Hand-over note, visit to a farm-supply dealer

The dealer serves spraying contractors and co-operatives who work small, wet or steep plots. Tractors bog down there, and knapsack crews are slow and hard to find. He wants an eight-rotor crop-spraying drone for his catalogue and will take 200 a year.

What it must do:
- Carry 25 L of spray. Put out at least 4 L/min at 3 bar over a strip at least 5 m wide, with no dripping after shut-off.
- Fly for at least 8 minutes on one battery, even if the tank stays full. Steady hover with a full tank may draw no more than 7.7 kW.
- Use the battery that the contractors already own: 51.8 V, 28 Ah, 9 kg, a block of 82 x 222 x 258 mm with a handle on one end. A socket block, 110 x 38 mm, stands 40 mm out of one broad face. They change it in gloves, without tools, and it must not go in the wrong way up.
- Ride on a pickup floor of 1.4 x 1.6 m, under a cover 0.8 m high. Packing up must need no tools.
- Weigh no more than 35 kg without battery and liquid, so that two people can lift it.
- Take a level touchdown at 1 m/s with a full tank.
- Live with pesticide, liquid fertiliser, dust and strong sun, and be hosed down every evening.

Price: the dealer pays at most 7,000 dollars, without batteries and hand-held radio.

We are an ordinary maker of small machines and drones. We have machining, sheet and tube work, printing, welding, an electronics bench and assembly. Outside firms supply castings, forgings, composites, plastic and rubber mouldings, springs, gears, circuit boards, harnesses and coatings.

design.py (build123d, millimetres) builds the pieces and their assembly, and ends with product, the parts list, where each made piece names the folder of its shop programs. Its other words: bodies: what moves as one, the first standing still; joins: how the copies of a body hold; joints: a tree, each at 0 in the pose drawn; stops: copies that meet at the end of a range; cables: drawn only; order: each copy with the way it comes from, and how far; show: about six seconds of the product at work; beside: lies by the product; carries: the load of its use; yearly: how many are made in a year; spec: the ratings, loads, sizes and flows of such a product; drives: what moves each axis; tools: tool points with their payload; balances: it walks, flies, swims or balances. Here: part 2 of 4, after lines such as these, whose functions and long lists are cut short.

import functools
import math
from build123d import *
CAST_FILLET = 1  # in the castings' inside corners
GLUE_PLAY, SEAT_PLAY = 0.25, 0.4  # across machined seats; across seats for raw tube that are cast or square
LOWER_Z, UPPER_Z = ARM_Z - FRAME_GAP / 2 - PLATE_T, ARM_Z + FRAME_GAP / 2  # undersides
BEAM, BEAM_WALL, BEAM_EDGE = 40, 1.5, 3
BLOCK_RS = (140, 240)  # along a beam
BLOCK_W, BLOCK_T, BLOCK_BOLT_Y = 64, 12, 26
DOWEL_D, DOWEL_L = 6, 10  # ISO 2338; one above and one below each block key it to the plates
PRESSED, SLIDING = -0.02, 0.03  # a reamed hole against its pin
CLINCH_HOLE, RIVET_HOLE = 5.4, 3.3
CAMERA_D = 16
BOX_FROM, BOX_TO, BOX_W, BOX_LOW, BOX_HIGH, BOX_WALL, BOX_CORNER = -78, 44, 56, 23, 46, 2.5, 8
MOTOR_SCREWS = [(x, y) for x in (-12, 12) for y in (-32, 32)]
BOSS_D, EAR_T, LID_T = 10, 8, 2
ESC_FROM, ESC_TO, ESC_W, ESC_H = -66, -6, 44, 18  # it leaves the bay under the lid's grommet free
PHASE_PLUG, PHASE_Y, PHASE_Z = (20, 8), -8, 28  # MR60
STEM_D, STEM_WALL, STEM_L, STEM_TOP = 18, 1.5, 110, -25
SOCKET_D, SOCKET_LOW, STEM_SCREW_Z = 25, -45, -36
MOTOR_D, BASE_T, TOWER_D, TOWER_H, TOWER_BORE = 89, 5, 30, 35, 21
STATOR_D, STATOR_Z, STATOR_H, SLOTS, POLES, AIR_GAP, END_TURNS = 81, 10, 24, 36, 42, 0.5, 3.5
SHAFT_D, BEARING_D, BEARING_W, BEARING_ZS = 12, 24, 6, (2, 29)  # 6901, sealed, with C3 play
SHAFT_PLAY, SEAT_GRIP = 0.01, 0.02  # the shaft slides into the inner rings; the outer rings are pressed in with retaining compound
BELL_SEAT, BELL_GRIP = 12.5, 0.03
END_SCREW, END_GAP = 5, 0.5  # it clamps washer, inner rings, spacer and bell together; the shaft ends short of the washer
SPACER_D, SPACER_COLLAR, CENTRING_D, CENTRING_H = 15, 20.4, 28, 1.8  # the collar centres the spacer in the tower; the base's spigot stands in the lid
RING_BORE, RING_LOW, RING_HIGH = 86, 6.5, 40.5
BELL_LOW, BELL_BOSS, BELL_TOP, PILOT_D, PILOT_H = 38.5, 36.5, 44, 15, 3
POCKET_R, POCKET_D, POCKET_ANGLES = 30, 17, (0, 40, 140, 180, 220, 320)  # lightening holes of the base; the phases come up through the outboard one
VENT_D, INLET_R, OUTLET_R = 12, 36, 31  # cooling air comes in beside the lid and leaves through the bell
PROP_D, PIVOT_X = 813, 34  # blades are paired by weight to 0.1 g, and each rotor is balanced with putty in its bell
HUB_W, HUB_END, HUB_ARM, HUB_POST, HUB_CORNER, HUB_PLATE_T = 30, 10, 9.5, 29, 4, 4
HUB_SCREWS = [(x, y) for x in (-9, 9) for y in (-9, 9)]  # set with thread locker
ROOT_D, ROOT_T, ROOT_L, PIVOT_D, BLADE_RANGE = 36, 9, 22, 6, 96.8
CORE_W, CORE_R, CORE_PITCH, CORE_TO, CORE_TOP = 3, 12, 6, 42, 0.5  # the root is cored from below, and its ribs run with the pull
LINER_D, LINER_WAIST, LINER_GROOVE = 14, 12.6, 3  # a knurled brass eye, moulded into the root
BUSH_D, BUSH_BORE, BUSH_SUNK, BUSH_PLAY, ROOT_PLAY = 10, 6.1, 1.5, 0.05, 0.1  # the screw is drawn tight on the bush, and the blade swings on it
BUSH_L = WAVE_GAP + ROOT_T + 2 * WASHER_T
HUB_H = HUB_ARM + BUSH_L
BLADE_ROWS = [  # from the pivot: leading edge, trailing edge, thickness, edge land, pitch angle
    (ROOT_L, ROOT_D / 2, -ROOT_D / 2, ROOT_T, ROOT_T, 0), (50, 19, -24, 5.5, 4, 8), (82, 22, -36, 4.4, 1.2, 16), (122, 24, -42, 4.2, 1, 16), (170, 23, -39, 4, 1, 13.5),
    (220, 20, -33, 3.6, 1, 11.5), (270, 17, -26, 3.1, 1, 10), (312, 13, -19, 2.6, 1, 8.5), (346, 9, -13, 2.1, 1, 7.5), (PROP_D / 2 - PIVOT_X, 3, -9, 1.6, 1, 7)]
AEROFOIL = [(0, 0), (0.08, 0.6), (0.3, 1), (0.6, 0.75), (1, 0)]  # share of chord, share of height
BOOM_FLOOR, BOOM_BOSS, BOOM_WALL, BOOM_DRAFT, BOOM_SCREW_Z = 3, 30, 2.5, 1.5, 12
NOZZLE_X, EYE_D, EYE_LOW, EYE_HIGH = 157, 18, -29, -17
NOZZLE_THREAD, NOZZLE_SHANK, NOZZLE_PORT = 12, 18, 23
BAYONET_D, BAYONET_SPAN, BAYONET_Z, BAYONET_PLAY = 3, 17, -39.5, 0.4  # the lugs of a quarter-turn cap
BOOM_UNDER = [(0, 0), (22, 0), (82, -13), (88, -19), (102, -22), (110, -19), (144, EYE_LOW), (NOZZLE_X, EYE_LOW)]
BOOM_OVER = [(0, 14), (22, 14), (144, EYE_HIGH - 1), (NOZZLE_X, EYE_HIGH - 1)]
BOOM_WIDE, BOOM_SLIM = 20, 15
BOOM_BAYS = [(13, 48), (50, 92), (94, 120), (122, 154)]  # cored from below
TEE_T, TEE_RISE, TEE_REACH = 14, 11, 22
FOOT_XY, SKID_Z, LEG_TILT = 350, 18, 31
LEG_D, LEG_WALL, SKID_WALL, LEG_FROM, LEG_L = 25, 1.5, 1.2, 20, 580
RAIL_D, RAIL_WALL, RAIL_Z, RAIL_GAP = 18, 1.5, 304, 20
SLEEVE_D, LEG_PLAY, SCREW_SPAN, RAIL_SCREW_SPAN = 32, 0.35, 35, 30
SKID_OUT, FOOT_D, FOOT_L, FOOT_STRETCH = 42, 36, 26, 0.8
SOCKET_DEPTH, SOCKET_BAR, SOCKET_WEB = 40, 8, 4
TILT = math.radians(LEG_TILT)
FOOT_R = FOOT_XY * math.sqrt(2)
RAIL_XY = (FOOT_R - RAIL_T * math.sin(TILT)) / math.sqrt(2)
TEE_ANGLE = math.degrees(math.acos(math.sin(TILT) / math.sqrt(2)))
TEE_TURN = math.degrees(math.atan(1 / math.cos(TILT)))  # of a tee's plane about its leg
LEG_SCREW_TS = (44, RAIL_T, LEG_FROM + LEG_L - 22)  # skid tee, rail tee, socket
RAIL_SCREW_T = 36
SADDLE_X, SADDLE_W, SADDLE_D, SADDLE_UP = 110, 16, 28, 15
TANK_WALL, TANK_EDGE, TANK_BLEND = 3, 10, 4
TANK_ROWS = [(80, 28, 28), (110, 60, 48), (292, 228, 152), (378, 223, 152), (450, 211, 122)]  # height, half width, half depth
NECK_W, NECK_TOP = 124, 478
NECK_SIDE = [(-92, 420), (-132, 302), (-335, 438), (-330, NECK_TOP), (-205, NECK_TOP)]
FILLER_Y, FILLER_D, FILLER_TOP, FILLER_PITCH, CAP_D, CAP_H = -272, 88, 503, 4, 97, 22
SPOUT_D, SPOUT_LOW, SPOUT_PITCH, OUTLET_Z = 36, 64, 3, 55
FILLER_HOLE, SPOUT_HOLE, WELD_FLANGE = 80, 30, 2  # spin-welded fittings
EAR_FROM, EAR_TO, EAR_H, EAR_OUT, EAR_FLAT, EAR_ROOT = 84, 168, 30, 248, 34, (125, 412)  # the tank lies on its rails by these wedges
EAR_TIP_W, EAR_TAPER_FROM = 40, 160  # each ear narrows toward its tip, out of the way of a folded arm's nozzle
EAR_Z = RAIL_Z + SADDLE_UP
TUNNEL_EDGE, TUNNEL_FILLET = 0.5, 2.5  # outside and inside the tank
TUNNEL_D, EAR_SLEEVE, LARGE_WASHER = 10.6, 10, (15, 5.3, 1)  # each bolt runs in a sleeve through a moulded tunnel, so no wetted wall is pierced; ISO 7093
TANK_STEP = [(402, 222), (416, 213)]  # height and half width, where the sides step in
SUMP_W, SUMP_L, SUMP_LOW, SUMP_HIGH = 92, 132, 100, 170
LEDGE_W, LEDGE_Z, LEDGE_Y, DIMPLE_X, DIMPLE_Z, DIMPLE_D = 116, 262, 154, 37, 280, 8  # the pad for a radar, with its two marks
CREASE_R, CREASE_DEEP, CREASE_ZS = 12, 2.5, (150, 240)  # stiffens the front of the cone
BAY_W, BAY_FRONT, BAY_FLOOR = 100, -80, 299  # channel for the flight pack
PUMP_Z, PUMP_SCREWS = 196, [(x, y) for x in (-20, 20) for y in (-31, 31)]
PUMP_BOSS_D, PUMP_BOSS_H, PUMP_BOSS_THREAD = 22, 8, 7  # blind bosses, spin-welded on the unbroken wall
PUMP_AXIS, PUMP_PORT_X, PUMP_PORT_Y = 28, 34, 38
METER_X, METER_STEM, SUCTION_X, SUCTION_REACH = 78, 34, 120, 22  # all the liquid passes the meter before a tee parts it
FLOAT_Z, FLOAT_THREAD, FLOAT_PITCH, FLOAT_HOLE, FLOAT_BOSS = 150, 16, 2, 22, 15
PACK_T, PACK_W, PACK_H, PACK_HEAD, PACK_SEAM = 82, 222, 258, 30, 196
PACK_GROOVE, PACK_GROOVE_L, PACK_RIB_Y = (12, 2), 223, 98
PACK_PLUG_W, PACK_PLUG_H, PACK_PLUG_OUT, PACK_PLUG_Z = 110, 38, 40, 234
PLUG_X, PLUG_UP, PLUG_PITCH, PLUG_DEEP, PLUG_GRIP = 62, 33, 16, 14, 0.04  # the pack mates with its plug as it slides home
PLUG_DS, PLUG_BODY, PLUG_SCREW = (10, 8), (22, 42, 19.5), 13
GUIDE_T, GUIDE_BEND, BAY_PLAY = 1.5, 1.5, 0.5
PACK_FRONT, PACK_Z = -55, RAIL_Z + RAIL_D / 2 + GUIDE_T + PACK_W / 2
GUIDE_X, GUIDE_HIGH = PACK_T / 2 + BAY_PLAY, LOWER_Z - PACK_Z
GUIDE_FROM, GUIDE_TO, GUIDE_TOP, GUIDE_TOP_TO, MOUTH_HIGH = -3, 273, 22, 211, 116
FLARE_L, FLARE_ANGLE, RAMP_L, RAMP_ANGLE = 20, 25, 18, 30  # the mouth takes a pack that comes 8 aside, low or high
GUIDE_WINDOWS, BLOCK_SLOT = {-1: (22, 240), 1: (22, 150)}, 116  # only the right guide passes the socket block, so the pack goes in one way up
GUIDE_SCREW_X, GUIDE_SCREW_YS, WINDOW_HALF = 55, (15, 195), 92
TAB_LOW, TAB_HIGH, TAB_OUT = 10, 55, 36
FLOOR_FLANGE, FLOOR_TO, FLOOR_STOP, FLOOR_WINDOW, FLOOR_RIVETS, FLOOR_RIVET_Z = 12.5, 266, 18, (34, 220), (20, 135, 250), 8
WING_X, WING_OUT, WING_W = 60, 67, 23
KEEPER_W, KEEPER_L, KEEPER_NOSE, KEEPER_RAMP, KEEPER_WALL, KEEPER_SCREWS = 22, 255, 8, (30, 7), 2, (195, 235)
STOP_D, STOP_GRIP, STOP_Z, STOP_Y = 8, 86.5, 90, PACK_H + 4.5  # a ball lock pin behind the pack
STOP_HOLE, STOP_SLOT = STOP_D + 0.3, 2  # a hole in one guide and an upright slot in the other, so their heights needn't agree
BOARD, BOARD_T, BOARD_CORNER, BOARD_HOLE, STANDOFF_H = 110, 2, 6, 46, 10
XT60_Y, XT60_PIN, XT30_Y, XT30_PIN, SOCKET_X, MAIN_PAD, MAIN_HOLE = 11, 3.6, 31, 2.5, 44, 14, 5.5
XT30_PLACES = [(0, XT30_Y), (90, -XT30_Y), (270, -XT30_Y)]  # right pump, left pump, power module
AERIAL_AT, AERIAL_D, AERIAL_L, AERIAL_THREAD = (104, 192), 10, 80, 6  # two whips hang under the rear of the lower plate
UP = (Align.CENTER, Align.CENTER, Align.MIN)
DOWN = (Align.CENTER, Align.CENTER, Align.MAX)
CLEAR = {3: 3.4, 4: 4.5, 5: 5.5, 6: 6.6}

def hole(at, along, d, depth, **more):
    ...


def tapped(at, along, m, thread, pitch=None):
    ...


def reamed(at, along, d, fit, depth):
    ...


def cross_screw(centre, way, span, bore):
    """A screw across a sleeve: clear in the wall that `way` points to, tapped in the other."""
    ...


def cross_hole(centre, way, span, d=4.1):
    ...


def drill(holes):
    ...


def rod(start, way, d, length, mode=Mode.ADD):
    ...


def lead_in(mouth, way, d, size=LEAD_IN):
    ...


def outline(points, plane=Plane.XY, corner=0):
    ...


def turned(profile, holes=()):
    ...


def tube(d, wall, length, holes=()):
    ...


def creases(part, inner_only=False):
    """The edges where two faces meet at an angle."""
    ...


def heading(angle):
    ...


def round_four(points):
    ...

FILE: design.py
# ---------------------------------------------------------------- motor
SEAT_R, JOURNAL_R, TOWER_R = (BEARING_D - SEAT_GRIP) / 2, (SHAFT_D - SHAFT_PLAY) / 2, (TOWER_D - 0.04) / 2
BASE_UNDER = [(CENTRING_D / 2 - 0.5, -CENTRING_H), (CENTRING_D / 2, 0.5 - CENTRING_H), (CENTRING_D / 2, 0), (MOTOR_D / 2 - 1, 0), (MOTOR_D / 2, 1)]
BASE_OUTSIDE = [(MOTOR_D / 2, BASE_T), (TOWER_R + 2, BASE_T), (TOWER_R + 2, STATOR_Z), (TOWER_R, STATOR_Z), (TOWER_R, TOWER_H - 0.5), (TOWER_R - 0.5, TOWER_H)]
BASE_INSIDE = [(SEAT_R + 0.4, TOWER_H), (SEAT_R, TOWER_H - 0.4), (SEAT_R, BEARING_ZS[1]), (TOWER_BORE / 2, BEARING_ZS[1]), (TOWER_BORE / 2, BEARING_ZS[0] + BEARING_W), (SEAT_R, BEARING_ZS[0] + BEARING_W), (SEAT_R, 0.5 - CENTRING_H), (SEAT_R + 0.5, -CENTRING_H)]
BASE_HOLES = [*(tapped((x, y, 0), (0, 0, 1), 4, BASE_T + 2) for x, y in MOTOR_SCREWS), *(hole(heading(a) * POCKET_R, (0, 0, 1), POCKET_D, BASE_T + 6) for a in POCKET_ANGLES),
              *(hole((0, y, 0), (0, 0, 1), VENT_D, BASE_T + 6) for y in (-INLET_R, INLET_R))]


def make_motor_base():
    return turned(BASE_UNDER + BASE_OUTSIDE + BASE_INSIDE, BASE_HOLES)


BELL_BORE, BELL_SEAT_R = BELL_SEAT - BELL_GRIP, (RING_BORE - 0.05) / 2
BELL_UNDER = [(7.7, TOWER_H), (7.7, BELL_BOSS), (18, BELL_BOSS), (20, BELL_LOW), (BELL_SEAT_R - 0.4, BELL_LOW), (BELL_SEAT_R, BELL_LOW + 0.4), (BELL_SEAT_R, RING_HIGH), (MOTOR_D / 2, RING_HIGH)]
BELL_OVER = [(MOTOR_D / 2, RING_HIGH + 1), (MOTOR_D / 2 - 1, RING_HIGH + 1.5), (24, BELL_TOP - 1.5), (20, BELL_TOP)]
BELL_HOLES = [*(tapped((x, y, BELL_TOP), (0, 0, -1), 4, BELL_TOP - BELL_BOSS + 2) for x, y in HUB_SCREWS), *(hole(heading(a) * OUTLET_R + Vector(0, 0, BELL_TOP), (0, 0, -1), VENT_D, 11) for a in range(0, 360, 60))]


def make_bell_cap():
    return turned([(BELL_BORE / 2, TOWER_H), *BELL_UNDER, *BELL_OVER, (BELL_BORE / 2 + 0.5, BELL_TOP), (BELL_BORE / 2, BELL_TOP - 0.5)], BELL_HOLES)


SHAFT_END, JOURNAL_TOP, SPACER_L = BEARING_ZS[0] + END_GAP, TOWER_H + 0.5, BEARING_ZS[1] - BEARING_ZS[0] - BEARING_W
SHAFT_PROFILE = [(0, SHAFT_END), (JOURNAL_R - 0.5, SHAFT_END), (JOURNAL_R, SHAFT_END + 0.5), (JOURNAL_R, JOURNAL_TOP), (BELL_SEAT / 2, JOURNAL_TOP), (BELL_SEAT / 2, BELL_TOP),
                 (PILOT_D / 2 - 0.03, BELL_TOP), (PILOT_D / 2 - 0.03, BELL_TOP + PILOT_H - 0.5), (PILOT_D / 2 - 0.5, BELL_TOP + PILOT_H), (0, BELL_TOP + PILOT_H)]
SHAFT_HOLES = [tapped((0, 0, SHAFT_END), (0, 0, 1), END_SCREW, 11)]
SPACER_BORE = SHAFT_D + 0.2
SPACER_OUTSIDE = [(SPACER_D / 2, SPACER_L), (SPACER_D / 2, 4), (SPACER_COLLAR / 2, 4), (SPACER_COLLAR / 2, 2), (SPACER_D / 2, 2), (SPACER_D / 2, 0)]


def make_motor_shaft():
    return turned(SHAFT_PROFILE, SHAFT_HOLES)


def make_bearing_spacer():
    """As long as the tower's waist, so that clamping the inner rings doesn't load the balls."""
    return turned([*SPACER_OUTSIDE, (SPACER_BORE / 2, 0), (SPACER_BORE / 2, SPACER_L - 0.5), (SPACER_BORE / 2 + 0.5, SPACER_L)])


def make_stator():
    with BuildPart() as stator:
        with BuildSketch(Plane.XY.offset(STATOR_Z)):
            Circle(STATOR_D / 2)
            Circle(TOWER_D / 2, mode=Mode.SUBTRACT)
            with PolarLocations(STATOR_D / 2, SLOTS):
                Rectangle(4, 1.8, mode=Mode.SUBTRACT)
            with PolarLocations(22, 6):
                Circle(4, mode=Mode.SUBTRACT)
        extrude(amount=STATOR_H)
        with BuildSketch(Plane.XY.offset(STATOR_Z - END_TURNS)):
            Circle(STATOR_D / 2 - 2.5)
            Circle(27, mode=Mode.SUBTRACT)
        extrude(amount=STATOR_H + 2 * END_TURNS)  # the windings
    return stator.part


def make_magnet_ring():
    with BuildPart() as ring:
        with BuildSketch(Plane.XY.offset(RING_LOW)):
            Circle(MOTOR_D / 2)
            Circle(RING_BORE / 2, mode=Mode.SUBTRACT)
        extrude(amount=RING_HIGH - RING_LOW)
        with BuildSketch(Plane.XY.offset(STATOR_Z)):
            with PolarLocations(STATOR_D / 2 + AIR_GAP, POLES):
                Rectangle(2.4, 5, align=(Align.MIN, Align.CENTER))
        extrude(amount=STATOR_H)
    return ring.part


def make_bearing_inner():
    return tube(15.8, (15.8 - SHAFT_D) / 2, BEARING_W)


def make_bearing_outer():
    return turned([(7.95, 0.3), (10.3, 0.3), (10.3, 0), (BEARING_D / 2, 0), (BEARING_D / 2, BEARING_W), (10.3, BEARING_W), (10.3, BEARING_W - 0.3), (7.95, BEARING_W - 0.3)])


# ---------------------------------------------------------------- propeller
def post_outline():
    with BuildSketch() as sketch:
        RectangleRounded(HUB_POST, HUB_W, HUB_CORNER)
    return sketch.sketch


def make_propeller_hub():
    with BuildPart() as hub:
        with BuildSketch() as arm:
            Polygon(*[(x * a, y * a) for a in (1, -1) for x, y in ((HUB_POST / 2, HUB_W / 2), (-HUB_POST / 2, HUB_W / 2), (-PIVOT_X - HUB_END, HUB_END - 2), (-PIVOT_X - HUB_END, 2 - HUB_END))], align=None)
            fillet(arm.vertices().filter_by(lambda v: abs(v.X) > PIVOT_X), 7)
        extrude(amount=HUB_ARM)
        extrude(post_outline(), HUB_H)
        with Locations(*HUB_SCREWS):
            Cylinder(CLEAR[4] / 2, HUB_H, align=UP, mode=Mode.SUBTRACT)
        with Locations((-PIVOT_X, 0), (PIVOT_X, 0)):
            Cylinder(PIVOT_D / 2, HUB_ARM, align=UP, mode=Mode.SUBTRACT)
            with Locations((0, 0, HUB_ARM)):
                Cylinder((BUSH_D + BUSH_PLAY) / 2, BUSH_SUNK, align=DOWN, mode=Mode.SUBTRACT)
        Cylinder(PILOT_D / 2, HUB_H, align=UP, mode=Mode.SUBTRACT)
    return hub.part


def make_hub_plate():
    with BuildPart() as plate:
        with BuildSketch():
            add(make_propeller_hub().faces().sort_by(Axis.Z)[0].without_holes())
            with Locations(*HUB_SCREWS):
                Circle(CLEAR[4] / 2, mode=Mode.SUBTRACT)
            with Locations((-PIVOT_X, 0), (PIVOT_X, 0)):
                Circle((PIVOT_D + 0.2) / 2, mode=Mode.SUBTRACT)
        extrude(amount=HUB_PLATE_T, dir=(0, 0, 1))
    return plate.part


def make_pivot_bush():
    """The hub's arm on z = 0."""
    r = BUSH_D / 2
    return turned([(BUSH_BORE / 2, -BUSH_SUNK), (r - 0.3, -BUSH_SUNK), (r, 0.3 - BUSH_SUNK), (r, BUSH_L - 0.5), (r - 0.5, BUSH_L), (BUSH_BORE / 2, BUSH_L)])


def make_blade_eye():
    r, bore = LINER_D / 2, (BUSH_D + ROOT_PLAY) / 2
    half = [(LINER_WAIST / 2, LINER_GROOVE / 2), (r, LINER_GROOVE / 2), (r, ROOT_T / 2), (bore, ROOT_T / 2)]
    return turned(half + [(x, -z) for x, z in half[::-1]])


def blade_section(x, lead, trail, thick, land, pitch, hand):
    point = lambda share, z: (x, hand * (y := lead + share * (trail - lead)), y * math.tan(math.radians(pitch)) + z)
    over = [point(share, land / 2 + high * (thick - land)) for share, high in AEROFOIL]
    under = [point(1, -land / 2), point(0, -land / 2)]
    return Wire([Edge.make_spline(over, parameters=[share for share, _ in AEROFOIL]), Edge.make_line(over[-1], under[0]), Edge.make_line(*under), Edge.make_line(under[1], over[0])])


def blade_cores():
    """Grooves along the root's underside; the outer two join behind the eye."""
    with BuildPart() as cores:
        with BuildSketch(Plane.XY.offset(CORE_TOP)):
            Circle(CORE_R + CORE_W / 2)
            Circle(CORE_R - CORE_W / 2, mode=Mode.SUBTRACT)
            split(bisect_by=Plane.YZ, keep=Keep.BOTTOM)
            for y in range(-CORE_R, CORE_R + 1, CORE_PITCH):
                start = math.sqrt(CORE_R**2 - y**2)
                with Locations(((start + CORE_TO) / 2, y)):
                    SlotCenterToCenter(CORE_TO - start, CORE_W)
        extrude(amount=-ROOT_T, taper=-1)
    return cores.part


def make_blade(hand):
    with BuildPart() as blade:
        with BuildSketch(Plane.XY.offset(-ROOT_T / 2)):
            Circle(ROOT_D / 2)
            Rectangle(ROOT_L, ROOT_D, align=(Align.MIN, Align.CENTER))
            Circle(LINER_WAIST / 2, mode=Mode.SUBTRACT)
        extrude(amount=ROOT_T)
        add(make_blade_eye(), mode=Mode.SUBTRACT)
        add(Solid.make_loft([blade_section(*row, hand) for row in BLADE_ROWS]))
        add(blade_cores(), mode=Mode.SUBTRACT)
    return blade.part


def make_blade_ccw():
    return make_blade(1)


def make_blade_cw():
    return make_blade(-1)


# ---------------------------------------------------------------- spray fork
STEM_HOLES = [cross_hole((0, 0, BOOM_SCREW_Z - BOOM_FLOOR), (0, 1, 0), STEM_D), *(cross_hole((0, 0, STEM_L + STEM_SCREW_Z - STEM_TOP), way, STEM_D) for way in ((0, 1, 0), (1, 0, 0)))]


def make_fork_stem():
    return tube(STEM_D, STEM_WALL, STEM_L, STEM_HOLES)


BOOM_SLOPE = math.tan(math.radians(BOOM_DRAFT))
BOOM_BOSS_R = SOCKET_D / 2 + 0.5
BOOM_HOLES = [cross_hole((0, 0, BOOM_SCREW_Z), (0, 1, 0), 2 * BOOM_BOSS_R)]


def both_sides(half):
    return [(-x, z) for x, z in half[:0:-1]] + half[1:]


def boom_plan(inset):
    """The boom seen from above, with its draft."""
    plan = lambda z: [(x, s * (w / 2 - inset - z * BOOM_SLOPE)) for s in (1, -1) for x, w in ((-s * 170, BOOM_SLIM), (0, BOOM_WIDE), (s * 170, BOOM_SLIM))]
    with BuildPart() as prism:
        loft([outline(plan(z), Plane.XY.offset(z)).face() for z in (-40, 20)], ruled=True)
    return prism.part


def boom_bays():
    lean = 60 * BOOM_SLOPE
    with BuildPart() as bays:
        for a, b in BOOM_BAYS:
            for s in (1, -1):
                extrude(outline([(s * (a - lean / 2), -40), (s * (b + lean / 2), -40), (s * (b - lean / 2), 20), (s * (a + lean / 2), 20)], Plane.XZ), BOOM_WIDE, both=True)
        extrude(outline([(x, z - BOOM_WALL) for x, z in both_sides(BOOM_OVER)] + [(NOZZLE_X, -35), (-NOZZLE_X, -35)], Plane.XZ), BOOM_WIDE, both=True, mode=Mode.INTERSECT)
        add(boom_plan(BOOM_WALL), mode=Mode.INTERSECT)
        with Locations((-NOZZLE_X, 0, EYE_LOW - 11), (NOZZLE_X, 0, EYE_LOW - 11)):
            Cone(EYE_D / 2 - 0.2, EYE_D / 2 + 0.5, 30, align=UP, mode=Mode.SUBTRACT)
    return bays.part


def make_fork_boom(drilled=True):
    with BuildPart() as boom:
        extrude(outline(both_sides(BOOM_UNDER) + both_sides(BOOM_OVER)[::-1], Plane.XZ), BOOM_WIDE, both=True)
        add(boom_plan(0), mode=Mode.INTERSECT)
        add(boom_bays(), mode=Mode.SUBTRACT)
        Cone(BOOM_BOSS_R, BOOM_BOSS_R - BOOM_BOSS * BOOM_SLOPE / 2, BOOM_BOSS, align=UP)
        with Locations((0, 0, BOOM_FLOOR)):
            Cone((STEM_D + 0.3) / 2, (STEM_D + 0.3) / 2 + BOOM_BOSS * BOOM_SLOPE / 2, BOOM_BOSS, align=UP, mode=Mode.SUBTRACT)
        with Locations((-NOZZLE_X, 0, EYE_LOW), (NOZZLE_X, 0, EYE_LOW)):
            Cone(EYE_D / 2, EYE_D / 2 - 0.2, EYE_HIGH - EYE_LOW, align=UP)
            Cone(NOZZLE_THREAD / 2 + 0.35, NOZZLE_THREAD / 2 + 0.15, EYE_HIGH - EYE_LOW, align=UP, mode=Mode.SUBTRACT)
        drill(BOOM_HOLES if drilled else ())
    return boom.part


def make_nozzle_body():
    """The shoulder on z = 0, the anti-drip valve toward +x."""
    with BuildPart() as body:
        revolve(outline([(0, -44), (7, -44), (7, -35), (9, -35), (9, -14), (7.5, -12), (7.5, -3), (9, -3), (9, 0), (NOZZLE_THREAD / 2, 0), (NOZZLE_THREAD / 2, NOZZLE_SHANK), (5, NOZZLE_SHANK), (5, NOZZLE_PORT), (0, NOZZLE_PORT)], Plane.XZ), Axis.Z)
        rod((0, 0, -23), (1, 0, 0), 15, 14)
        rod((12, 0, -23), (1, 0, 0), 23, 13)
        rod((25, 0, -23), (1, 0, 0), 11, 11)
        rod((0, -BAYONET_SPAN / 2, BAYONET_Z), (0, 1, 0), BAYONET_D, BAYONET_SPAN)
        rod((0, 0, -44), (0, 0, 1), 4, 44 + NOZZLE_PORT, Mode.SUBTRACT)
    return body.part


def make_nozzle_cap():
    with BuildPart() as cap:
        revolve(outline([(2, -44), (7, -44), (7, -35), (10, -35), (11, -37), (11, -51), (7, -55), (5, -59), (0.6, -59)], Plane.XZ), Axis.Z)
        with PolarLocations(11, 2):
            with Locations((0, 0, -44)):
                Box(6, 4, 12)  # bayonet wings
        with Locations((0, 0, BAYONET_Z)):
            Cylinder(BAYONET_SPAN / 2 + BAYONET_PLAY, BAYONET_D, mode=Mode.SUBTRACT)
            Box(BAYONET_SPAN + BAYONET_PLAY, BAYONET_D + BAYONET_PLAY, 5, align=UP, mode=Mode.SUBTRACT)  # the lugs' way in
        with Locations((0, 0, -59)):
            Box(12, 1.2, 3, mode=Mode.SUBTRACT)  # flat-fan slit
    return cap.part


def make_tee(run=8):
    """Its eye bears on z = 0; the run lies along x, the branch points to +y."""
    with BuildPart() as tee:
        rod((-TEE_REACH, TEE_RISE + 2, TEE_T / 2), (1, 0, 0), run + 5, 2 * TEE_REACH)
        rod((0, TEE_RISE + 2, TEE_T / 2), (0, 1, 0), 12.5, TEE_REACH)
        with BuildSketch():
            with Locations((0, 3)):
                SlotCenterToCenter(6, 9, rotation=90)
            Circle(2.15, mode=Mode.SUBTRACT)
        extrude(amount=TEE_T)
        rod((-TEE_REACH, TEE_RISE + 2, TEE_T / 2), (1, 0, 0), run - 2, 2 * TEE_REACH, Mode.SUBTRACT)
        rod((0, TEE_RISE + 2, TEE_T / 2), (0, 1, 0), 5.5, TEE_REACH, Mode.SUBTRACT)
    return tee.part


def make_beam_tie():
    """A cable tie round a beam along z and a hose on its -y side."""
    with BuildPart() as tie:
        with BuildSketch():
            for grow, mode in ((1, Mode.ADD), (0, Mode.SUBTRACT)):
                half = [(BEAM / 2 + grow, BEAM / 2 + grow), (BEAM / 2 + grow, -BEAM / 2 - 0.6 * grow), (3 + 0.3 * grow, -BEAM / 2 - 8.4 - grow)]
                add(outline([(-x, y) for x, y in half] + half[::-1], corner=BEAM_EDGE + grow), mode=mode)
            with Locations((0, -BEAM / 2 - 11.2)):
                Rectangle(6, 5)
        extrude(amount=2.4, both=True)
    return tie.part


def make_tie(d):
    """A cable tie round a tube along z and a hose on its -y side."""
    with BuildPart() as tie:
        with BuildSketch():
            for grow, mode in ((1, Mode.ADD), (0, Mode.SUBTRACT)):
                big, small, apart = d / 2 + grow, 4.2 + grow, d / 2 + 4.2
                sine = (big - small) / apart
                cosine = math.sqrt(1 - sine**2)
                Circle(big, mode=mode)
                with Locations((0, -apart)):
                    Circle(small, mode=mode)
                Polygon((-big * cosine, -big * sine), (-small * cosine, -apart - small * sine), (small * cosine, -apart - small * sine), (big * cosine, -big * sine), align=None, mode=mode)
            with Locations((0, -apart - 7)):
                Rectangle(6, 5)
        extrude(amount=2.4, both=True)
    return tie.part


# ---------------------------------------------------------------- landing gear
CROSS = Vector(math.sin(math.radians(TEE_ANGLE)), 0, math.cos(math.radians(TEE_ANGLE)))  # a rail or skid, seen from a tee
LEG_SEAT, RAIL_SEAT, SADDLE_SEAT = LEG_D + LEG_PLAY, RAIL_D + SEAT_PLAY, RAIL_D + GLUE_PLAY
SOCKET_T = (LOWER_Z - SKID_Z) / math.cos(TILT)  # along a leg, to the lower plate
SOCKET_R = FOOT_R - SOCKET_T * math.sin(TILT)
LEG_DOWN = Vector(math.sin(TILT), 0, -math.cos(TILT))
SOCKET_SCREW = LEG_DOWN * (SOCKET_T - LEG_SCREW_TS[2])

SOCKET_HOLES = [*(tapped((r - SOCKET_R, y, 0), (0, 0, -1), 5, SOCKET_BAR + 2) for r in BLOCK_RS for y in (-BLOCK_BOLT_Y, BLOCK_BOLT_Y)), *cross_screw(SOCKET_SCREW, (0, 1, 0), SCREW_SPAN, LEG_D),
                *(reamed((r - SOCKET_R, 0, 0), (0, 0, -1), DOWEL_D, PRESSED, SOCKET_BAR - 2.5) for r in BLOCK_RS)]
RAIL_TEE_HOLES = [*cross_screw((0, 0, 0), (0, 1, 0), SCREW_SPAN, LEG_D), *cross_screw(CROSS * RAIL_SCREW_T, (0, 1, 0), RAIL_SCREW_SPAN, RAIL_D)]
SKID_TEE_HOLES = [*cross_screw((0, 0, 0), (0, 1, 0), SCREW_SPAN, LEG_D), *cross_screw((0, 0, LEG_SCREW_TS[0]), (0, 1, 0), SCREW_SPAN, LEG_D)]


def core(way, seat, start, mouth, past, neck=None):
    """A round seat along `way`, with its lead-in; `neck`: where the narrower room behind its shoulder begins."""
    r = seat / 2
    behind = [(0, start)] if neck is None else [(0, neck), (r - 2, neck), (r - 2, start)]
    return Plane((0, 0, 0), z_dir=way) * turned([*behind, (r, start), (r, mouth - 0.8), (r + 0.8, mouth), (r + 0.8, mouth + past + 1), (0, mouth + past + 1)])


def socket_cores(past=0):
    top = SOCKET_T - LEG_FROM - LEG_L
    return [core(LEG_DOWN, LEG_SEAT, top, top + SOCKET_DEPTH, past, 12)]


def make_leg_socket(drilled=True):
    with BuildPart() as socket:
        rod(LEG_DOWN * -12, LEG_DOWN, SLEEVE_D, SOCKET_T - LEG_FROM - LEG_L + SOCKET_DEPTH + 12)
        split(bisect_by=Plane.XY, keep=Keep.BOTTOM)
        with Locations((sum(BLOCK_RS) / 2 - SOCKET_R, 0)):
            Box(BLOCK_RS[1] - BLOCK_RS[0], SLEEVE_D + 2, SOCKET_WEB, align=DOWN)
        with BuildSketch():
            with Locations(*[(r - SOCKET_R, 0) for r in BLOCK_RS]):
                SlotOverall(BLOCK_W, BLOCK_T, rotation=90)
        extrude(amount=-SOCKET_BAR)
        inner, outer = (r - SOCKET_R for r in BLOCK_RS)
        extrude(outline([(inner, -1), (outer, -1), (outer, -SOCKET_BAR), (30, -30), (0, -22), (inner, -SOCKET_BAR)], Plane.XZ), 2, both=True)  # gussets
        rod(SOCKET_SCREW - Vector(0, SCREW_SPAN / 2, 0), (0, 1, 0), BOSS_D, SCREW_SPAN)
        fillet(creases(socket.part, True), CAST_FILLET)
        add(socket_cores(), mode=Mode.SUBTRACT)
        drill(SOCKET_HOLES if drilled else ())
    return socket.part


def rail_tee_cores(past=0):
    return [core((0, 0, 1), LEG_SEAT, -21, 28, past), core(CROSS, RAIL_SEAT, RAIL_GAP, 46, past, 4)]


def make_rail_tee(drilled=True):
    with BuildPart() as tee:
        rod((0, 0, -20), (0, 0, 1), SLEEVE_D, 48)
        rod((0, 0, 0), CROSS, SOCKET_D, 46)
        rod((0, -SCREW_SPAN / 2, 0), (0, 1, 0), BOSS_D, SCREW_SPAN)
        rod(CROSS * RAIL_SCREW_T - Vector(0, RAIL_SCREW_SPAN / 2, 0), (0, 1, 0), BOSS_D, RAIL_SCREW_SPAN)
        fillet(creases(tee.part, True), CAST_FILLET)
        add(rail_tee_cores(), mode=Mode.SUBTRACT)
        drill(RAIL_TEE_HOLES if drilled else ())
    return tee.part


def skid_tee_cores(past=0):
    return [core(CROSS, LEG_SEAT, -19, 28, past), core((0, 0, 1), LEG_SEAT, LEG_FROM, 58, past, 6)]


def make_skid_tee(drilled=True):
    with BuildPart() as tee:
        rod(CROSS * -18, CROSS, SLEEVE_D, 46)
        rod((0, 0, 0), (0, 0, 1), SLEEVE_D - 1, 58)
        for z in (0, LEG_SCREW_TS[0]):
            rod((0, -SCREW_SPAN / 2, z), (0, 1, 0), BOSS_D, SCREW_SPAN)
        fillet(creases(tee.part, True), CAST_FILLET)
        add(skid_tee_cores(), mode=Mode.SUBTRACT)
        drill(SKID_TEE_HOLES if drilled else ())
    return tee.part


def leg_holes(hand):
    turns = (90 - hand * TEE_TURN, 90 + hand * TEE_TURN, 90)
    return [cross_hole((0, 0, t - LEG_FROM), heading(turn), LEG_D) for t, turn in zip(LEG_SCREW_TS, turns)]


def make_leg_a():
    return tube(LEG_D, LEG_WALL, LEG_L, leg_holes(1))


def make_leg_b():
    return tube(LEG_D, LEG_WALL, LEG_L, leg_holes(-1))


TEE_ROLL = math.degrees(math.atan(math.tan(TILT) / math.sqrt(2)))  # of a tee's plane about its rail or skid
RAIL_L, SKID_L = 2 * (RAIL_XY - RAIL_GAP), 2 * (FOOT_XY + SKID_OUT)
RAIL_HOLES = [cross_hole((0, 0, RAIL_L / 2 + s * x), way, RAIL_D, d) for s in (-1, 1) for x, way, d in ((RAIL_XY - RAIL_SCREW_T, heading(-TEE_ROLL), 4.1), (SADDLE_X, (0, 1, 0), 5.1))]
WING_HOLES = [cross_hole((0, 0, RAIL_L / 2 + s * WING_X), (0, 1, 0), RAIL_D) for s in (-1, 1)]
SKID_HOLES = [cross_hole((0, 0, SKID_L / 2 + s * FOOT_XY), (1, 0, 0), LEG_D) for s in (-1, 1)]


def make_rail():
    return tube(RAIL_D, RAIL_WALL, RAIL_L, RAIL_HOLES)


def make_rear_rail():
    return tube(RAIL_D, RAIL_WALL, RAIL_L, RAIL_HOLES + WING_HOLES)


def make_skid():
    return tube(LEG_D, SKID_WALL, SKID_L, SKID_HOLES)


def make_foot():
    deep, bore = FOOT_L - 4, (LEG_D - FOOT_STRETCH) / 2
    return turned([(bore, -deep), (FOOT_D / 2 - 1, -deep), (FOOT_D / 2, 1 - deep), (FOOT_D / 2, 1), (FOOT_D / 2 - 3, 4), (0, 4), (0, 0), (bore, 0)])


SADDLE_HOLES = [hole((0, SADDLE_UP, SADDLE_W / 2), (0, -1, 0), CLEAR[5], SADDLE_UP + SADDLE_D / 2 + 3)]


def make_tank_saddle():
    with BuildPart() as saddle:
        with BuildSketch() as side:
            with Locations((0, SADDLE_UP)):
                Rectangle(SADDLE_D - 2, SADDLE_UP + SADDLE_D / 2, align=(Align.CENTER, Align.MAX))
            fillet(side.vertices().group_by(Axis.Y)[0], 8)
            fillet(side.vertices().group_by(Axis.Y)[-1], 2)
            Circle(SADDLE_SEAT / 2, mode=Mode.SUBTRACT)
        extrude(amount=SADDLE_W)
        lead_in((0, 0, SADDLE_W), (0, 0, -1), SADDLE_SEAT, 0.5)
        drill(SADDLE_HOLES)
    return saddle.part


# ---------------------------------------------------------------- tank
def on_cone(z, side):
    """The plane of the tank's sloping bottom at that height: right (1), left (-1) or rear (0); its x runs level."""
    (z0, *low), (z1, *high) = TANK_ROWS[1:3]
    k, out = (1, Vector(0, 1, 0)) if side == 0 else (0, Vector(side, 0, 0))
    slope = (high[k] - low[k]) / (z1 - z0)
    return Plane(out * (low[k] + slope * (z - z0)) + Vector(0, 0, z), x_dir=(1, 0, 0) if side == 0 else (0, -1, 0), z_dir=out - Vector(0, 0, slope))


FILLER_H, SPOUT_H = FILLER_TOP - NECK_TOP, TANK_ROWS[0][0] - SPOUT_LOW
EAR_BOLTS = [(x, y, EAR_Z) for y in (-RAIL_XY, RAIL_XY) for x in (-SADDLE_X, SADDLE_X)]
PUMP_BOSSES = [on_cone(PUMP_Z, s).location * Pos(x, y) for s in (1, -1) for x, y in PUMP_SCREWS]
TANK_HOLES = [hole((0, FILLER_Y, NECK_TOP), (0, 0, -1), FILLER_HOLE, 30), hole((0, 0, TANK_ROWS[0][0]), (0, 0, 1), SPOUT_HOLE, 14), hole(on_cone(FLOAT_Z, 0).origin, -on_cone(FLOAT_Z, 0).z_dir, FLOAT_HOLE, TANK_WALL + 9)]


def padded(views, inset):
    """What the outlines enclose, with every edge rounded, `inset` inside the tank's skin."""
    with BuildPart() as block:
        for k, (points, plane) in enumerate(views):
            with BuildSketch(plane):
                Polygon(*points, align=None)
                offset(amount=-TANK_EDGE, kind=Kind.INTERSECTION)
            extrude(amount=600, both=True, mode=Mode.INTERSECT if k else Mode.ADD)
        offset(amount=TANK_EDGE - inset)
    return block.part


def between(low, high, half):
    return [(low, -half), (high, -half), (high, half), (low, half)]


@functools.cache
def tank_body(inset=0):
    view = lambda rows, k: [(row[k], row[0]) for row in rows] + [(-row[k], row[0]) for row in rows[::-1]]
    ear = [(EAR_OUT, EAR_Z), (EAR_OUT, EAR_Z + EAR_H), (EAR_OUT - EAR_FLAT, EAR_Z + EAR_H), EAR_ROOT]
    ear_side = ear + [(-y, z) for y, z in ear[::-1]]
    taper = [(EAR_TO, EAR_TAPER_FROM), (EAR_FROM + EAR_TIP_W, EAR_OUT), (EAR_FROM, EAR_OUT)]
    ear_plans = [[(s * x, s * y) for x, y in taper + [(x, -y) for x, y in taper[::-1]]] for s in (-1, 1)]
    bay_side = [(BAY_FRONT, BAY_FLOOR), (EAR_OUT, BAY_FLOOR), (EAR_OUT, FILLER_TOP), (BAY_FRONT, FILLER_TOP)]
    sump_side = [(-SUMP_L / 2, SUMP_LOW), (0, SUMP_LOW), (0, SUMP_HIGH), (-SUMP_L / 2, SUMP_HIGH)]
    ledge_side = [(-LEDGE_Y, LEDGE_Z), (-LEDGE_Y / 2, LEDGE_Z), (-LEDGE_Y / 2, EAR_Z + EAR_H), (-LEDGE_Y, EAR_Z + EAR_H)]
    bulges = ((NECK_SIDE[::-1], between(-NECK_W / 2, NECK_W / 2, 500)), *((ear_side, plan) for plan in ear_plans),
              (sump_side, between(-SUMP_W / 2, SUMP_W / 2, 500)), (ledge_side, between(-LEDGE_W / 2, LEDGE_W / 2, 500)))
    with BuildPart() as body:
        add(padded([(view([*TANK_ROWS[:-1], *TANK_STEP, TANK_ROWS[-1]], 1), Plane.XZ), (view(TANK_ROWS, 2), Plane.YZ)], inset))
        add(padded([(bay_side, Plane.YZ), (between(-BAY_W / 2, BAY_W / 2, 500), Plane.XY)], -inset), mode=Mode.SUBTRACT)
        fillet(creases(body.part), TANK_EDGE - 2 - inset)
        add([padded([(side, Plane.YZ), (plan, Plane.XY)], inset) for side, plan in bulges])
        fillet(creases(body.part), TANK_BLEND + inset)
        low, high = (Rot(0, 0, 180) * on_cone(z, 0).offset(CREASE_R - CREASE_DEEP).location for z in CREASE_ZS)
        with BuildSketch(Plane((low.position + high.position) / 2, x_dir=high.position - low.position, z_dir=(1, 0, 0))):
            SlotCenterToCenter((high.position - low.position).length, 2 * (CREASE_R + inset))
            split(bisect_by=Plane.XZ)
        revolve(axis=Axis(low.position, high.position - low.position), mode=Mode.SUBTRACT)
        with Locations(*[(x, -LEDGE_Y - DIMPLE_D + 1, DIMPLE_Z) for x in (-DIMPLE_X, DIMPLE_X)]):
            Sphere(DIMPLE_D + inset, mode=Mode.SUBTRACT)
        with Locations(*EAR_BOLTS):
            Cylinder(TUNNEL_D / 2 + inset, EAR_H, align=UP, mode=Mode.SUBTRACT)
        fillet(body.edges(Select.LAST).filter_by(GeomType.CIRCLE).filter_by(lambda e: abs(e.radius - TUNNEL_D / 2 - inset) < 0.01), TUNNEL_FILLET if inset else TUNNEL_EDGE)
    return body.part


def make_tank():
    with BuildPart() as tank:
        add(tank_body())
        add(tank_body(TANK_WALL), mode=Mode.SUBTRACT)
        drill(TANK_HOLES)
    return tank.part


def make_weld_neck(d, pilot, flange, high, wall=2):
    """A threaded neck; its flange lies on z = 0, its pilot in the tank's hole."""
    bore = pilot / 2 - wall
    return turned([(bore, -TANK_WALL), (pilot / 2, -TANK_WALL), (pilot / 2, 0), (flange / 2, 0), (flange / 2, WELD_FLANGE), (d / 2, WELD_FLANGE), (d / 2, high - 1), (d / 2 - 1, high), (bore, high)])


def make_pump_boss():
    """Its weld face lies on z = 0."""
    r, floor = PUMP_BOSS_D / 2, PUMP_BOSS_H - PUMP_BOSS_THREAD
    return turned([(0, 0), (r, 0), (r, WELD_FLANGE), (r - 4, WELD_FLANGE + 1), (r - 4, PUMP_BOSS_H), (2, PUMP_BOSS_H), (2, floor), (0, floor)])


def make_ear_sleeve():
    return tube(EAR_SLEEVE, (EAR_SLEEVE - LARGE_WASHER[1]) / 2, EAR_H)


def make_filler_cap():
    """The neck's rim on z = 0."""
    with BuildPart() as cap:
        revolve(outline([(1, 0), (FILLER_D / 2, 0), (FILLER_D / 2, 5 - CAP_H), (CAP_D / 2, 5 - CAP_H), (CAP_D / 2, 1), (CAP_D / 2 - 4, 4), (12, 5), (10, 8), (1, 8)], Plane.XZ), Axis.Z)
        with Locations((0, 0, 8 - CAP_H)):
            with PolarLocations(CAP_D / 2 + 1, 24):
                Cylinder(2.5, CAP_H, align=UP, mode=Mode.SUBTRACT)
    return cap.part


def make_outlet():
    """Cap with its strainer and a 12 mm port toward +x; the spout's rim on z = 0."""
    port = OUTLET_Z - SPOUT_LOW
    with BuildPart() as outlet:
        revolve(outline([(0, port - 9), (12, port - 9), (14, -3), (21, -3), (21, 11), (SPOUT_D / 2, 11), (SPOUT_D / 2, 0), (12, 0), (12, 40), (0, 40)], Plane.XZ), Axis.Z)
        rod((0, 0, port - 1), (1, 0, 0), 15, 32)
        rod((0, 0, port - 5), (0, 0, 1), 20, 52, Mode.SUBTRACT)
        rod((0, 0, port - 1), (1, 0, 0), 12, 32, Mode.SUBTRACT)
        with Locations((0, 0, 26)):
            Box(30, 10, 14, mode=Mode.SUBTRACT)
            Box(10, 30, 14, mode=Mode.SUBTRACT)
    return outlet.part


def make_flow_meter():
    """Its 12 mm stems lie along x."""
    with BuildPart() as meter:
        rod((-METER_X + 18, 0, 0), (1, 0, 0), 12, METER_X - 18 + METER_STEM)
        rod((0, -12, 12), (0, 1, 0), 38, 24)
        rod((0, -15, 12), (0, 1, 0), 26, 3)
        rod((-METER_X, 0, 0), (1, 0, 0), 8, 2 * METER_X, Mode.SUBTRACT)
    return meter.part


def make_suction_tee():
    """Its run lies along y; the branch, toward -x, takes the meter's stem."""
    with BuildPart() as tee:
        rod((0, -SUCTION_REACH, 0), (0, 1, 0), 17, 2 * SUCTION_REACH)
        rod((0, 0, 0), (-1, 0, 0), 16, SUCTION_REACH)
        rod((0, -SUCTION_REACH, 0), (0, 1, 0), 10, 2 * SUCTION_REACH, Mode.SUBTRACT)
        rod((0, 0, 0), (-1, 0, 0), 8, SUCTION_REACH, Mode.SUBTRACT)
        rod((METER_X + METER_STEM - SUCTION_X, 0, 0), (-1, 0, 0), 12, SUCTION_REACH, Mode.SUBTRACT)
    return tee.part


def make_float_switch():
    with BuildPart() as switch:
        revolve(outline([(0, -60), (6.5, -60), (6.5, -FLOAT_BOSS - TANK_WALL), (FLOAT_THREAD / 2, -FLOAT_BOSS - TANK_WALL), (FLOAT_THREAD / 2, 0), (11, 0), (11, 2), (0, 2)], Plane.XZ), Axis.Z)
        with BuildSketch(Plane.XY.offset(2)):
            RegularPolygon(9.5, 6, major_radius=False)
        extrude(amount=7)
    return switch.part


def make_pump_body():
    """The foot on z = 0, the shaft along x, the head toward +x."""
    with BuildPart() as pump:
        with BuildSketch():
            RectangleRounded(56, 74, 6)
            with Locations(*PUMP_SCREWS):
                Circle(CLEAR[4] / 2, mode=Mode.SUBTRACT)
        extrude(amount=4)
        Box(44, 26, 12, align=UP)
        rod((-34, 0, PUMP_AXIS), (1, 0, 0), 50, 52)
        with BuildSketch(Plane.YZ.offset(18)):
            with Locations((0, PUMP_AXIS)):
                RectangleRounded(46, 46, 9)
        extrude(amount=32)
        rod((50, 0, PUMP_AXIS), (1, 0, 0), 28, 8)
        rod((PUMP_PORT_X, -PUMP_PORT_Y, PUMP_AXIS), (0, 1, 0), 18, 2 * PUMP_PORT_Y)
        rod((PUMP_PORT_X, -PUMP_PORT_Y, PUMP_AXIS), (0, 1, 0), 6, 2 * PUMP_PORT_Y, Mode.SUBTRACT)
        rod((-34, 0, PUMP_AXIS), (1, 0, 0), 6.06, 24, Mode.SUBTRACT)
    return pump.part


def make_pump_rotor():
    with BuildPart() as rotor:
        rod((-50, 0, PUMP_AXIS), (1, 0, 0), 44, 15.5)
        rod((-35, 0, PUMP_AXIS), (1, 0, 0), 6, 24.9)
        for k in range(6):
            way = heading(60 * k) * 14
            rod((-50, way.X, PUMP_AXIS + way.Y), (1, 0, 0), 7, 4, Mode.SUBTRACT)
    return rotor.part


# ---------------------------------------------------------------- battery and bay
FLOOR_TOP, BEND_OUT = -PACK_W / 2, GUIDE_BEND + GUIDE_T
TAB_Y, WING_Y = PACK_PLUG_Z - PACK_PLUG_H / 2 - BAY_PLAY - PLUG_BODY[2], RAIL_XY - PACK_FRONT
RAMP_Y, FLOOR_HALF = WING_Y + WING_W / 2 + 3, GUIDE_X - BEND_OUT
FLARES = {-1: [(FLOOR_TOP + 2, MOUTH_HIGH)], 1: [(FLOOR_TOP + 2, -BLOCK_SLOT / 2), (BLOCK_SLOT / 2, MOUTH_HIGH)]}
PLUG_SCREWS = [(PLUG_X, PLUG_UP + s * PLUG_SCREW) for s in (1, -1)]


def flange(root, out, toward, width, angle, length):
    """A bend and the flat beyond it. `root`: the middle of the sheet's edge, on the inside of the bend; the sheet runs on along `out`, and turns `toward`."""
    root, out, toward = Vector(root), Vector(out), Vector(toward)
    axis = Axis(root + toward * GUIDE_BEND, out.cross(toward))
    with BuildPart() as bent:
        with BuildSketch(Plane(root - toward * GUIDE_T / 2, x_dir=axis.direction, z_dir=out)) as edge:
            Rectangle(width, GUIDE_T)
        revolve(axis=axis, revolution_arc=angle)
        extrude(edge.sketch.face().rotate(axis, angle), length)
    return bent.part


def guide_web(side):
    """The flat upright of the right (1) or left (-1) guide, with x along the pack."""
    low, top, (first, last) = FLOOR_TOP - FLOOR_FLANGE, GUIDE_HIGH - BEND_OUT, GUIDE_WINDOWS[side]
    with BuildSketch() as web:
        Polygon((GUIDE_FROM, low), (FLOOR_TO, low), (FLOOR_TO, FLOOR_TOP + 2), (GUIDE_TO, FLOOR_TOP + 2), (GUIDE_TO, MOUTH_HIGH), (GUIDE_TOP_TO, MOUTH_HIGH), (GUIDE_TOP_TO, top), (GUIDE_FROM, top), align=None)
        fillet(web.vertices().group_by(Axis.Y)[0], 4)
        with Locations(((first + last) / 2, 0)):
            RectangleRounded(last - first, 2 * WINDOW_HALF, 25, mode=Mode.SUBTRACT)
        if side > 0:
            with Locations((TAB_Y - BEND_OUT - 2, 0)):
                Rectangle(GUIDE_TO, BLOCK_SLOT, align=(Align.MIN, Align.CENTER), mode=Mode.SUBTRACT)
            with Locations((TAB_Y - BEND_OUT, TAB_LOW)):
                Rectangle(2, TAB_HIGH - TAB_LOW, align=(Align.MAX, Align.MIN))
        with Locations((STOP_Y, STOP_Z)):
            if side > 0:
                Circle(STOP_HOLE / 2, mode=Mode.SUBTRACT)
            else:
                SlotCenterToCenter(STOP_SLOT, STOP_HOLE, rotation=90, mode=Mode.SUBTRACT)
        with Locations(*[(y, FLOOR_TOP - FLOOR_RIVET_Z) for y in FLOOR_RIVETS]):
            Circle(RIVET_HOLE / 2, mode=Mode.SUBTRACT)
    return web.sketch


def battery_guide(side):
    outside, out = side * (GUIDE_X + GUIDE_T), (side, 0, 0)
    with BuildPart() as guide:
        extrude(Plane.YZ.offset(side * GUIDE_X) * guide_web(side), GUIDE_T, dir=out)
        add(flange((outside, (GUIDE_FROM + GUIDE_TOP_TO) / 2, GUIDE_HIGH - BEND_OUT), (0, 0, 1), out, GUIDE_TOP_TO - GUIDE_FROM, 90, GUIDE_TOP - BEND_OUT))
        for low, high in FLARES[side]:
            add(flange((outside, GUIDE_TO, (low + high) / 2), (0, 1, 0), out, high - low, FLARE_ANGLE, FLARE_L))
        with Locations(*[(side * GUIDE_SCREW_X, y, GUIDE_HIGH) for y in GUIDE_SCREW_YS]):
            Cylinder(CLINCH_HOLE / 2, GUIDE_T, align=DOWN, mode=Mode.SUBTRACT)
        if side > 0:
            add(flange((outside, TAB_Y - BEND_OUT, (TAB_LOW + TAB_HIGH) / 2), (0, 1, 0), out, TAB_HIGH - TAB_LOW, 90, TAB_OUT - BEND_OUT))
            for x, z in PLUG_SCREWS:
                rod((x, TAB_Y, z), (0, -1, 0), CLEAR[4], GUIDE_T, Mode.SUBTRACT)
    return guide.part


def make_battery_guide():
    return battery_guide(-1)


def make_plug_guide():
    return battery_guide(1)


def floor_web():
    with BuildSketch() as web:
        with Locations((0, GUIDE_BEND)):
            Rectangle(2 * FLOOR_HALF, RAMP_Y - GUIDE_BEND, align=(Align.CENTER, Align.MIN))
        with Locations((0, WING_Y)):
            RectangleRounded(2 * WING_OUT, WING_W, 5)
        with Locations((0, FLOOR_TO / 2)):
            SlotOverall(*FLOOR_WINDOW[::-1], rotation=90, mode=Mode.SUBTRACT)
        with Locations((-WING_X, WING_Y), (WING_X, WING_Y)):
            Circle(CLEAR[4] / 2, mode=Mode.SUBTRACT)
    return web.sketch


def make_bay_floor():
    """The pack slides on z = 0, up the ramp and against the stop at y = 0."""
    with BuildPart() as floor:
        extrude(floor_web(), -GUIDE_T)
        add(flange((0, GUIDE_BEND, 0), (0, -1, 0), (0, 0, 1), 2 * FLOOR_HALF, 90, FLOOR_STOP - GUIDE_BEND))
        add(flange((0, RAMP_Y, -GUIDE_T), (0, 1, 0), (0, 0, -1), 2 * FLOOR_HALF, RAMP_ANGLE, RAMP_L))
        for s in (1, -1):
            add(flange((s * FLOOR_HALF, (FLOOR_TO + FLOOR_FLANGE) / 2, -GUIDE_T), (s, 0, 0), (0, 0, -1), FLOOR_TO - FLOOR_FLANGE, 90, FLOOR_FLANGE - BEND_OUT))
        for y in FLOOR_RIVETS:
            rod((-GUIDE_X, y, -FLOOR_RIVET_Z), (1, 0, 0), RIVET_HOLE, 2 * GUIDE_X, Mode.SUBTRACT)
    return floor.part


KEEPER_H = GUIDE_HIGH - PACK_W / 2
KEEPER_SEAT = KEEPER_H - 3  # under the screws' heads


def make_pack_keeper():
    """The pack's upper edge on z = 0; the rib runs in its groove, and the nose stops its foot."""
    (ramp, rise), rib, rib_to = KEEPER_RAMP, PACK_GROOVE[0] / 2 - BAY_PLAY, PACK_GROOVE_L - 8
    side = [(-KEEPER_NOSE, KEEPER_H), (-KEEPER_NOSE, -KEEPER_NOSE), (0, -KEEPER_NOSE), (0, BAY_PLAY), (KEEPER_L - ramp, BAY_PLAY), (KEEPER_L, BAY_PLAY + rise), (KEEPER_L, KEEPER_H)]
    plan = [(rib, 0), (rib, rib_to - 15), (rib - 2, rib_to)]
    with BuildPart() as keeper:
        extrude(outline(side, Plane.YZ), KEEPER_W / 2, both=True)
        extrude(outline(plan + [(-x, y) for x, y in plan[::-1]], Plane.XY.offset(BAY_PLAY)), -PACK_GROOVE[1])
        with BuildSketch(Plane.XY.offset(BAY_PLAY + KEEPER_WALL)):
            with Locations((0, KEEPER_WALL)):
                RectangleRounded(KEEPER_W - 4 * KEEPER_WALL, KEEPER_SCREWS[0] - 10, 3, align=(Align.CENTER, Align.MIN))
        extrude(amount=KEEPER_H, mode=Mode.SUBTRACT)
        with Locations(*[(0, y, KEEPER_SEAT) for y in KEEPER_SCREWS]):
            Cylinder(4.2, KEEPER_H, align=DOWN, mode=Mode.SUBTRACT)
            Cylinder(CLEAR[4] / 2, KEEPER_H, align=UP, mode=Mode.SUBTRACT)
    return keeper.part


def make_ball_lock_pin():
    """Its shoulder bears on z = 0; the button on the knob frees the balls."""
    r, tip = STOP_D / 2, -STOP_GRIP - STOP_D
    with BuildPart() as pin:
        revolve(outline([(0, tip), (r - 1.2, tip), (r, tip + 1.2), (r, 0), (6, 0), (6, 2.5), (9.5, 2.5), (11, 4), (11, 16), (9.5, 17.5), (4, 17.5), (4, 21.5), (0, 21.5)], Plane.XZ), Axis.Z)
        with Locations(*[(s * (r - 0.75), 0, -STOP_GRIP - 1.5) for s in (1, -1)]):
            Sphere(1.5)
    return pin.part


def make_battery_pack():
    """It stands on z = 0, its socket block toward +x."""
    with BuildPart() as pack:
        with BuildSketch():
            RectangleRounded(PACK_T - 2, PACK_W, 8)
        extrude(amount=PACK_H - PACK_HEAD)
        for z, high in ((0, 10), (PACK_H - PACK_HEAD, PACK_HEAD)):
            with BuildSketch(Plane.XY.offset(z)):
                RectangleRounded(PACK_T, PACK_W, 8)
            extrude(amount=high)
        fillet(pack.faces().sort_by(Axis.Z)[-1].edges(), 4)
        fillet(pack.faces().sort_by(Axis.Z)[0].edges(), 2.5)
        with BuildSketch(Plane.XY.offset(PACK_SEAM)):
            RectangleRounded(PACK_T, PACK_W + 2, 8)
            RectangleRounded(PACK_T - 4, PACK_W - 1, 8, mode=Mode.SUBTRACT)
        extrude(amount=1.5, mode=Mode.SUBTRACT)  # seam of the head
        with Locations((0, -PACK_RIB_Y), (0, PACK_RIB_Y)):
            Box(PACK_T, 4, PACK_H - PACK_HEAD, align=UP)  # edge ribs
        with Locations((0, -PACK_W / 2), (0, PACK_W / 2)):
            Box(PACK_GROOVE[0], 2 * PACK_GROOVE[1], PACK_GROOVE_L, align=UP, mode=Mode.SUBTRACT)
            with Locations((0, 0, PACK_H - PACK_HEAD / 2)):
                Box(30, 3, 14, mode=Mode.SUBTRACT)  # finger grips
        with BuildSketch(Plane.YZ):
            with Locations((0, PACK_PLUG_Z)):
                RectangleRounded(PACK_PLUG_W, PACK_PLUG_H, 8)
        extrude(amount=PACK_T / 2 + PACK_PLUG_OUT)
        fillet(pack.faces().sort_by(Axis.X)[-1].edges(), 5)
        for s, d in zip((1, -1), PLUG_DS):  # main sockets
            mouth = (PLUG_X, s * PLUG_PITCH / 2 - PLUG_UP, PACK_PLUG_Z - PACK_PLUG_H / 2)
            rod(mouth, (0, 0, 1), d, PLUG_DEEP + 1, Mode.SUBTRACT)
            lead_in(mouth, (0, 0, 1), d, 1.5)
        with Locations((PLUG_X, 0, PACK_PLUG_Z + PACK_PLUG_H / 2)):
            Box(12, 30, 2, mode=Mode.SUBTRACT)  # switch
        with Locations(*[(24, y, PACK_H) for y in (-18, -6, 6, 18)]):
            Cylinder(2.5, 2, mode=Mode.SUBTRACT)  # charge lamps
        with BuildSketch(Plane.YZ):
            with BuildLine():
                ThreePointArc((-62, PACK_H), (0, PACK_H + 26), (62, PACK_H))
                Line((62, PACK_H), (52, PACK_H))
                ThreePointArc((52, PACK_H), (0, PACK_H + 20), (-52, PACK_H))
                Line((-52, PACK_H), (-62, PACK_H))
            make_face()
        extrude(amount=10, both=True)  # handle
    return pack.part


def make_main_plug():
    """Its back lies on z = 0; plus is the thicker pole."""
    wide, long, high = PLUG_BODY
    with BuildPart() as plug:
        with BuildSketch():
            RectangleRounded(wide, long, 4)
        extrude(amount=high)
        for s, d in zip((1, -1), PLUG_DS):
            rod((0, s * PLUG_PITCH / 2, high), (0, 0, 1), d + PLUG_GRIP, PLUG_DEEP)
            rod((0, s * PLUG_SCREW, 0), (0, 0, 1), 4, 9, Mode.SUBTRACT)
        chamfer(plug.edges().group_by(Axis.Z)[-1], 1.5)
    return plug.part


def make_radio():
    with BuildPart() as radio:
        extrude(outline([(-68, 0), (66, 0), (66, 40), (-52, 40), (-68, 26)], Plane.YZ), 85, both=True)
        fillet(radio.edges(), 7)
        with Locations((0, -22, 40)):
            Box(108, 52, 2, mode=Mode.SUBTRACT)  # screen
        with Locations(*[(x, 44, 39) for x in (-18, 0, 18)]):
            Cylinder(6, 3, align=UP)  # buttons
        for s in (-1, 1):
            rod((s * 64, 28, 39), (0, 0, 1), 28, 3)
            rod((s * 64, 28, 41), (0, 0, 1), 7, 18)
            with Locations((s * 52, 56, 38)):
                Cylinder(7, 24, align=UP)
                Cone(5, 3.5, 128, align=UP)
    return radio.part


# ---------------------------------------------------------------- electrics
MAIN_PADS = [heading(-45) * x for x in (-MAIN_PAD, MAIN_PAD)]  # plus, minus


def make_distribution_board():
    with BuildPart() as board:
        with BuildSketch():
            RectangleRounded(BOARD, BOARD, BOARD_CORNER)
            with Locations(*round_four([(BOARD_HOLE, BOARD_HOLE)])):
                Circle(1.6, mode=Mode.SUBTRACT)
            with Locations(*MAIN_PADS):
                Circle(MAIN_HOLE / 2, mode=Mode.SUBTRACT)
            with Locations(*round_four([(SOCKET_X, y + pin) for y in (-XT60_Y, XT60_Y) for pin in (-XT60_PIN, XT60_PIN)])):
                Circle(2.7 / 2, mode=Mode.SUBTRACT)
            with Locations(*[(Rot(0, 0, turn) * Pos(SOCKET_X, y + pin)).position for turn, y in XT30_PLACES for pin in (-XT30_PIN, XT30_PIN)]):
                Circle(1.9 / 2, mode=Mode.SUBTRACT)
        extrude(amount=BOARD_T)
    return board.part


def make_xt_socket(wide, high):
    """It lies on z = 0, its pins at the origin and its mouth toward +x."""
    with BuildPart() as socket:
        with Locations((6, 0, 0)):
            Box(18, wide, high, align=UP)
        with Locations((15, 0, high / 2)):
            Box(14, wide - 2, high - 2, mode=Mode.SUBTRACT)
    return socket.part


def make_xt_plug(wide, high):
    with BuildPart() as plug:
        with Locations((19, 0, high / 2)):
            Box(8, wide, high)
        chamfer(plug.edges().filter_by(Axis.X).group_by(Axis.Y)[-1], high / 4)  # the keyed side
        with Locations((12, 0, high / 2)):
            Box(8, wide - 2 + PLUG_GRIP, high - 2 + PLUG_GRIP)
    return plug.part


def make_module(long, wide, high):
    with BuildPart() as module:
        with BuildSketch():
            RectangleRounded(long, wide, 4)
        extrude(amount=high)
        chamfer(module.faces().sort_by(Axis.Z)[-1].edges(), 1)
    return module.part


def make_speed_controller():
    """In the mount's own coordinates, with the socket of the motor's plug toward +x."""
    wide, high = PHASE_PLUG
    with BuildPart() as controller:
        with Locations(((ESC_FROM + ESC_TO) / 2, 0, BOX_LOW + BOX_WALL)):
            add(make_module(ESC_TO - ESC_FROM, ESC_W, ESC_H))
        with Locations((ESC_TO, PHASE_Y, PHASE_Z + high / 2)):
            Box(14, wide - 2, high - 2, mode=Mode.SUBTRACT)
    return controller.part


def make_aerial():
    """Its shoulder bears on z = 0, and the whip points to +z."""
    r = AERIAL_D / 2
    return turned([(0, -9), (AERIAL_THREAD / 2, -9), (AERIAL_THREAD / 2, 0), (r, 0), (r, 16), (r - 1, 18), (r - 1.5, AERIAL_L - 2), (r - 3, AERIAL_L), (0, AERIAL_L)])


def make_camera():
    """The bezel bears on z = 0."""
    return turned([(0, -22), (CAMERA_D / 2, -22), (CAMERA_D / 2, 0), (12, 0), (12, 3), (10, 6), (6, 6), (5, 4), (0, 4.5)])


def make_panel_nut(d, flats, high):
    with BuildPart() as nut:
        with BuildSketch():
            RegularPolygon(flats / 2, 6, major_radius=False)
            Circle(d / 2, mode=Mode.SUBTRACT)
        extrude(amount=high)
    return nut.part
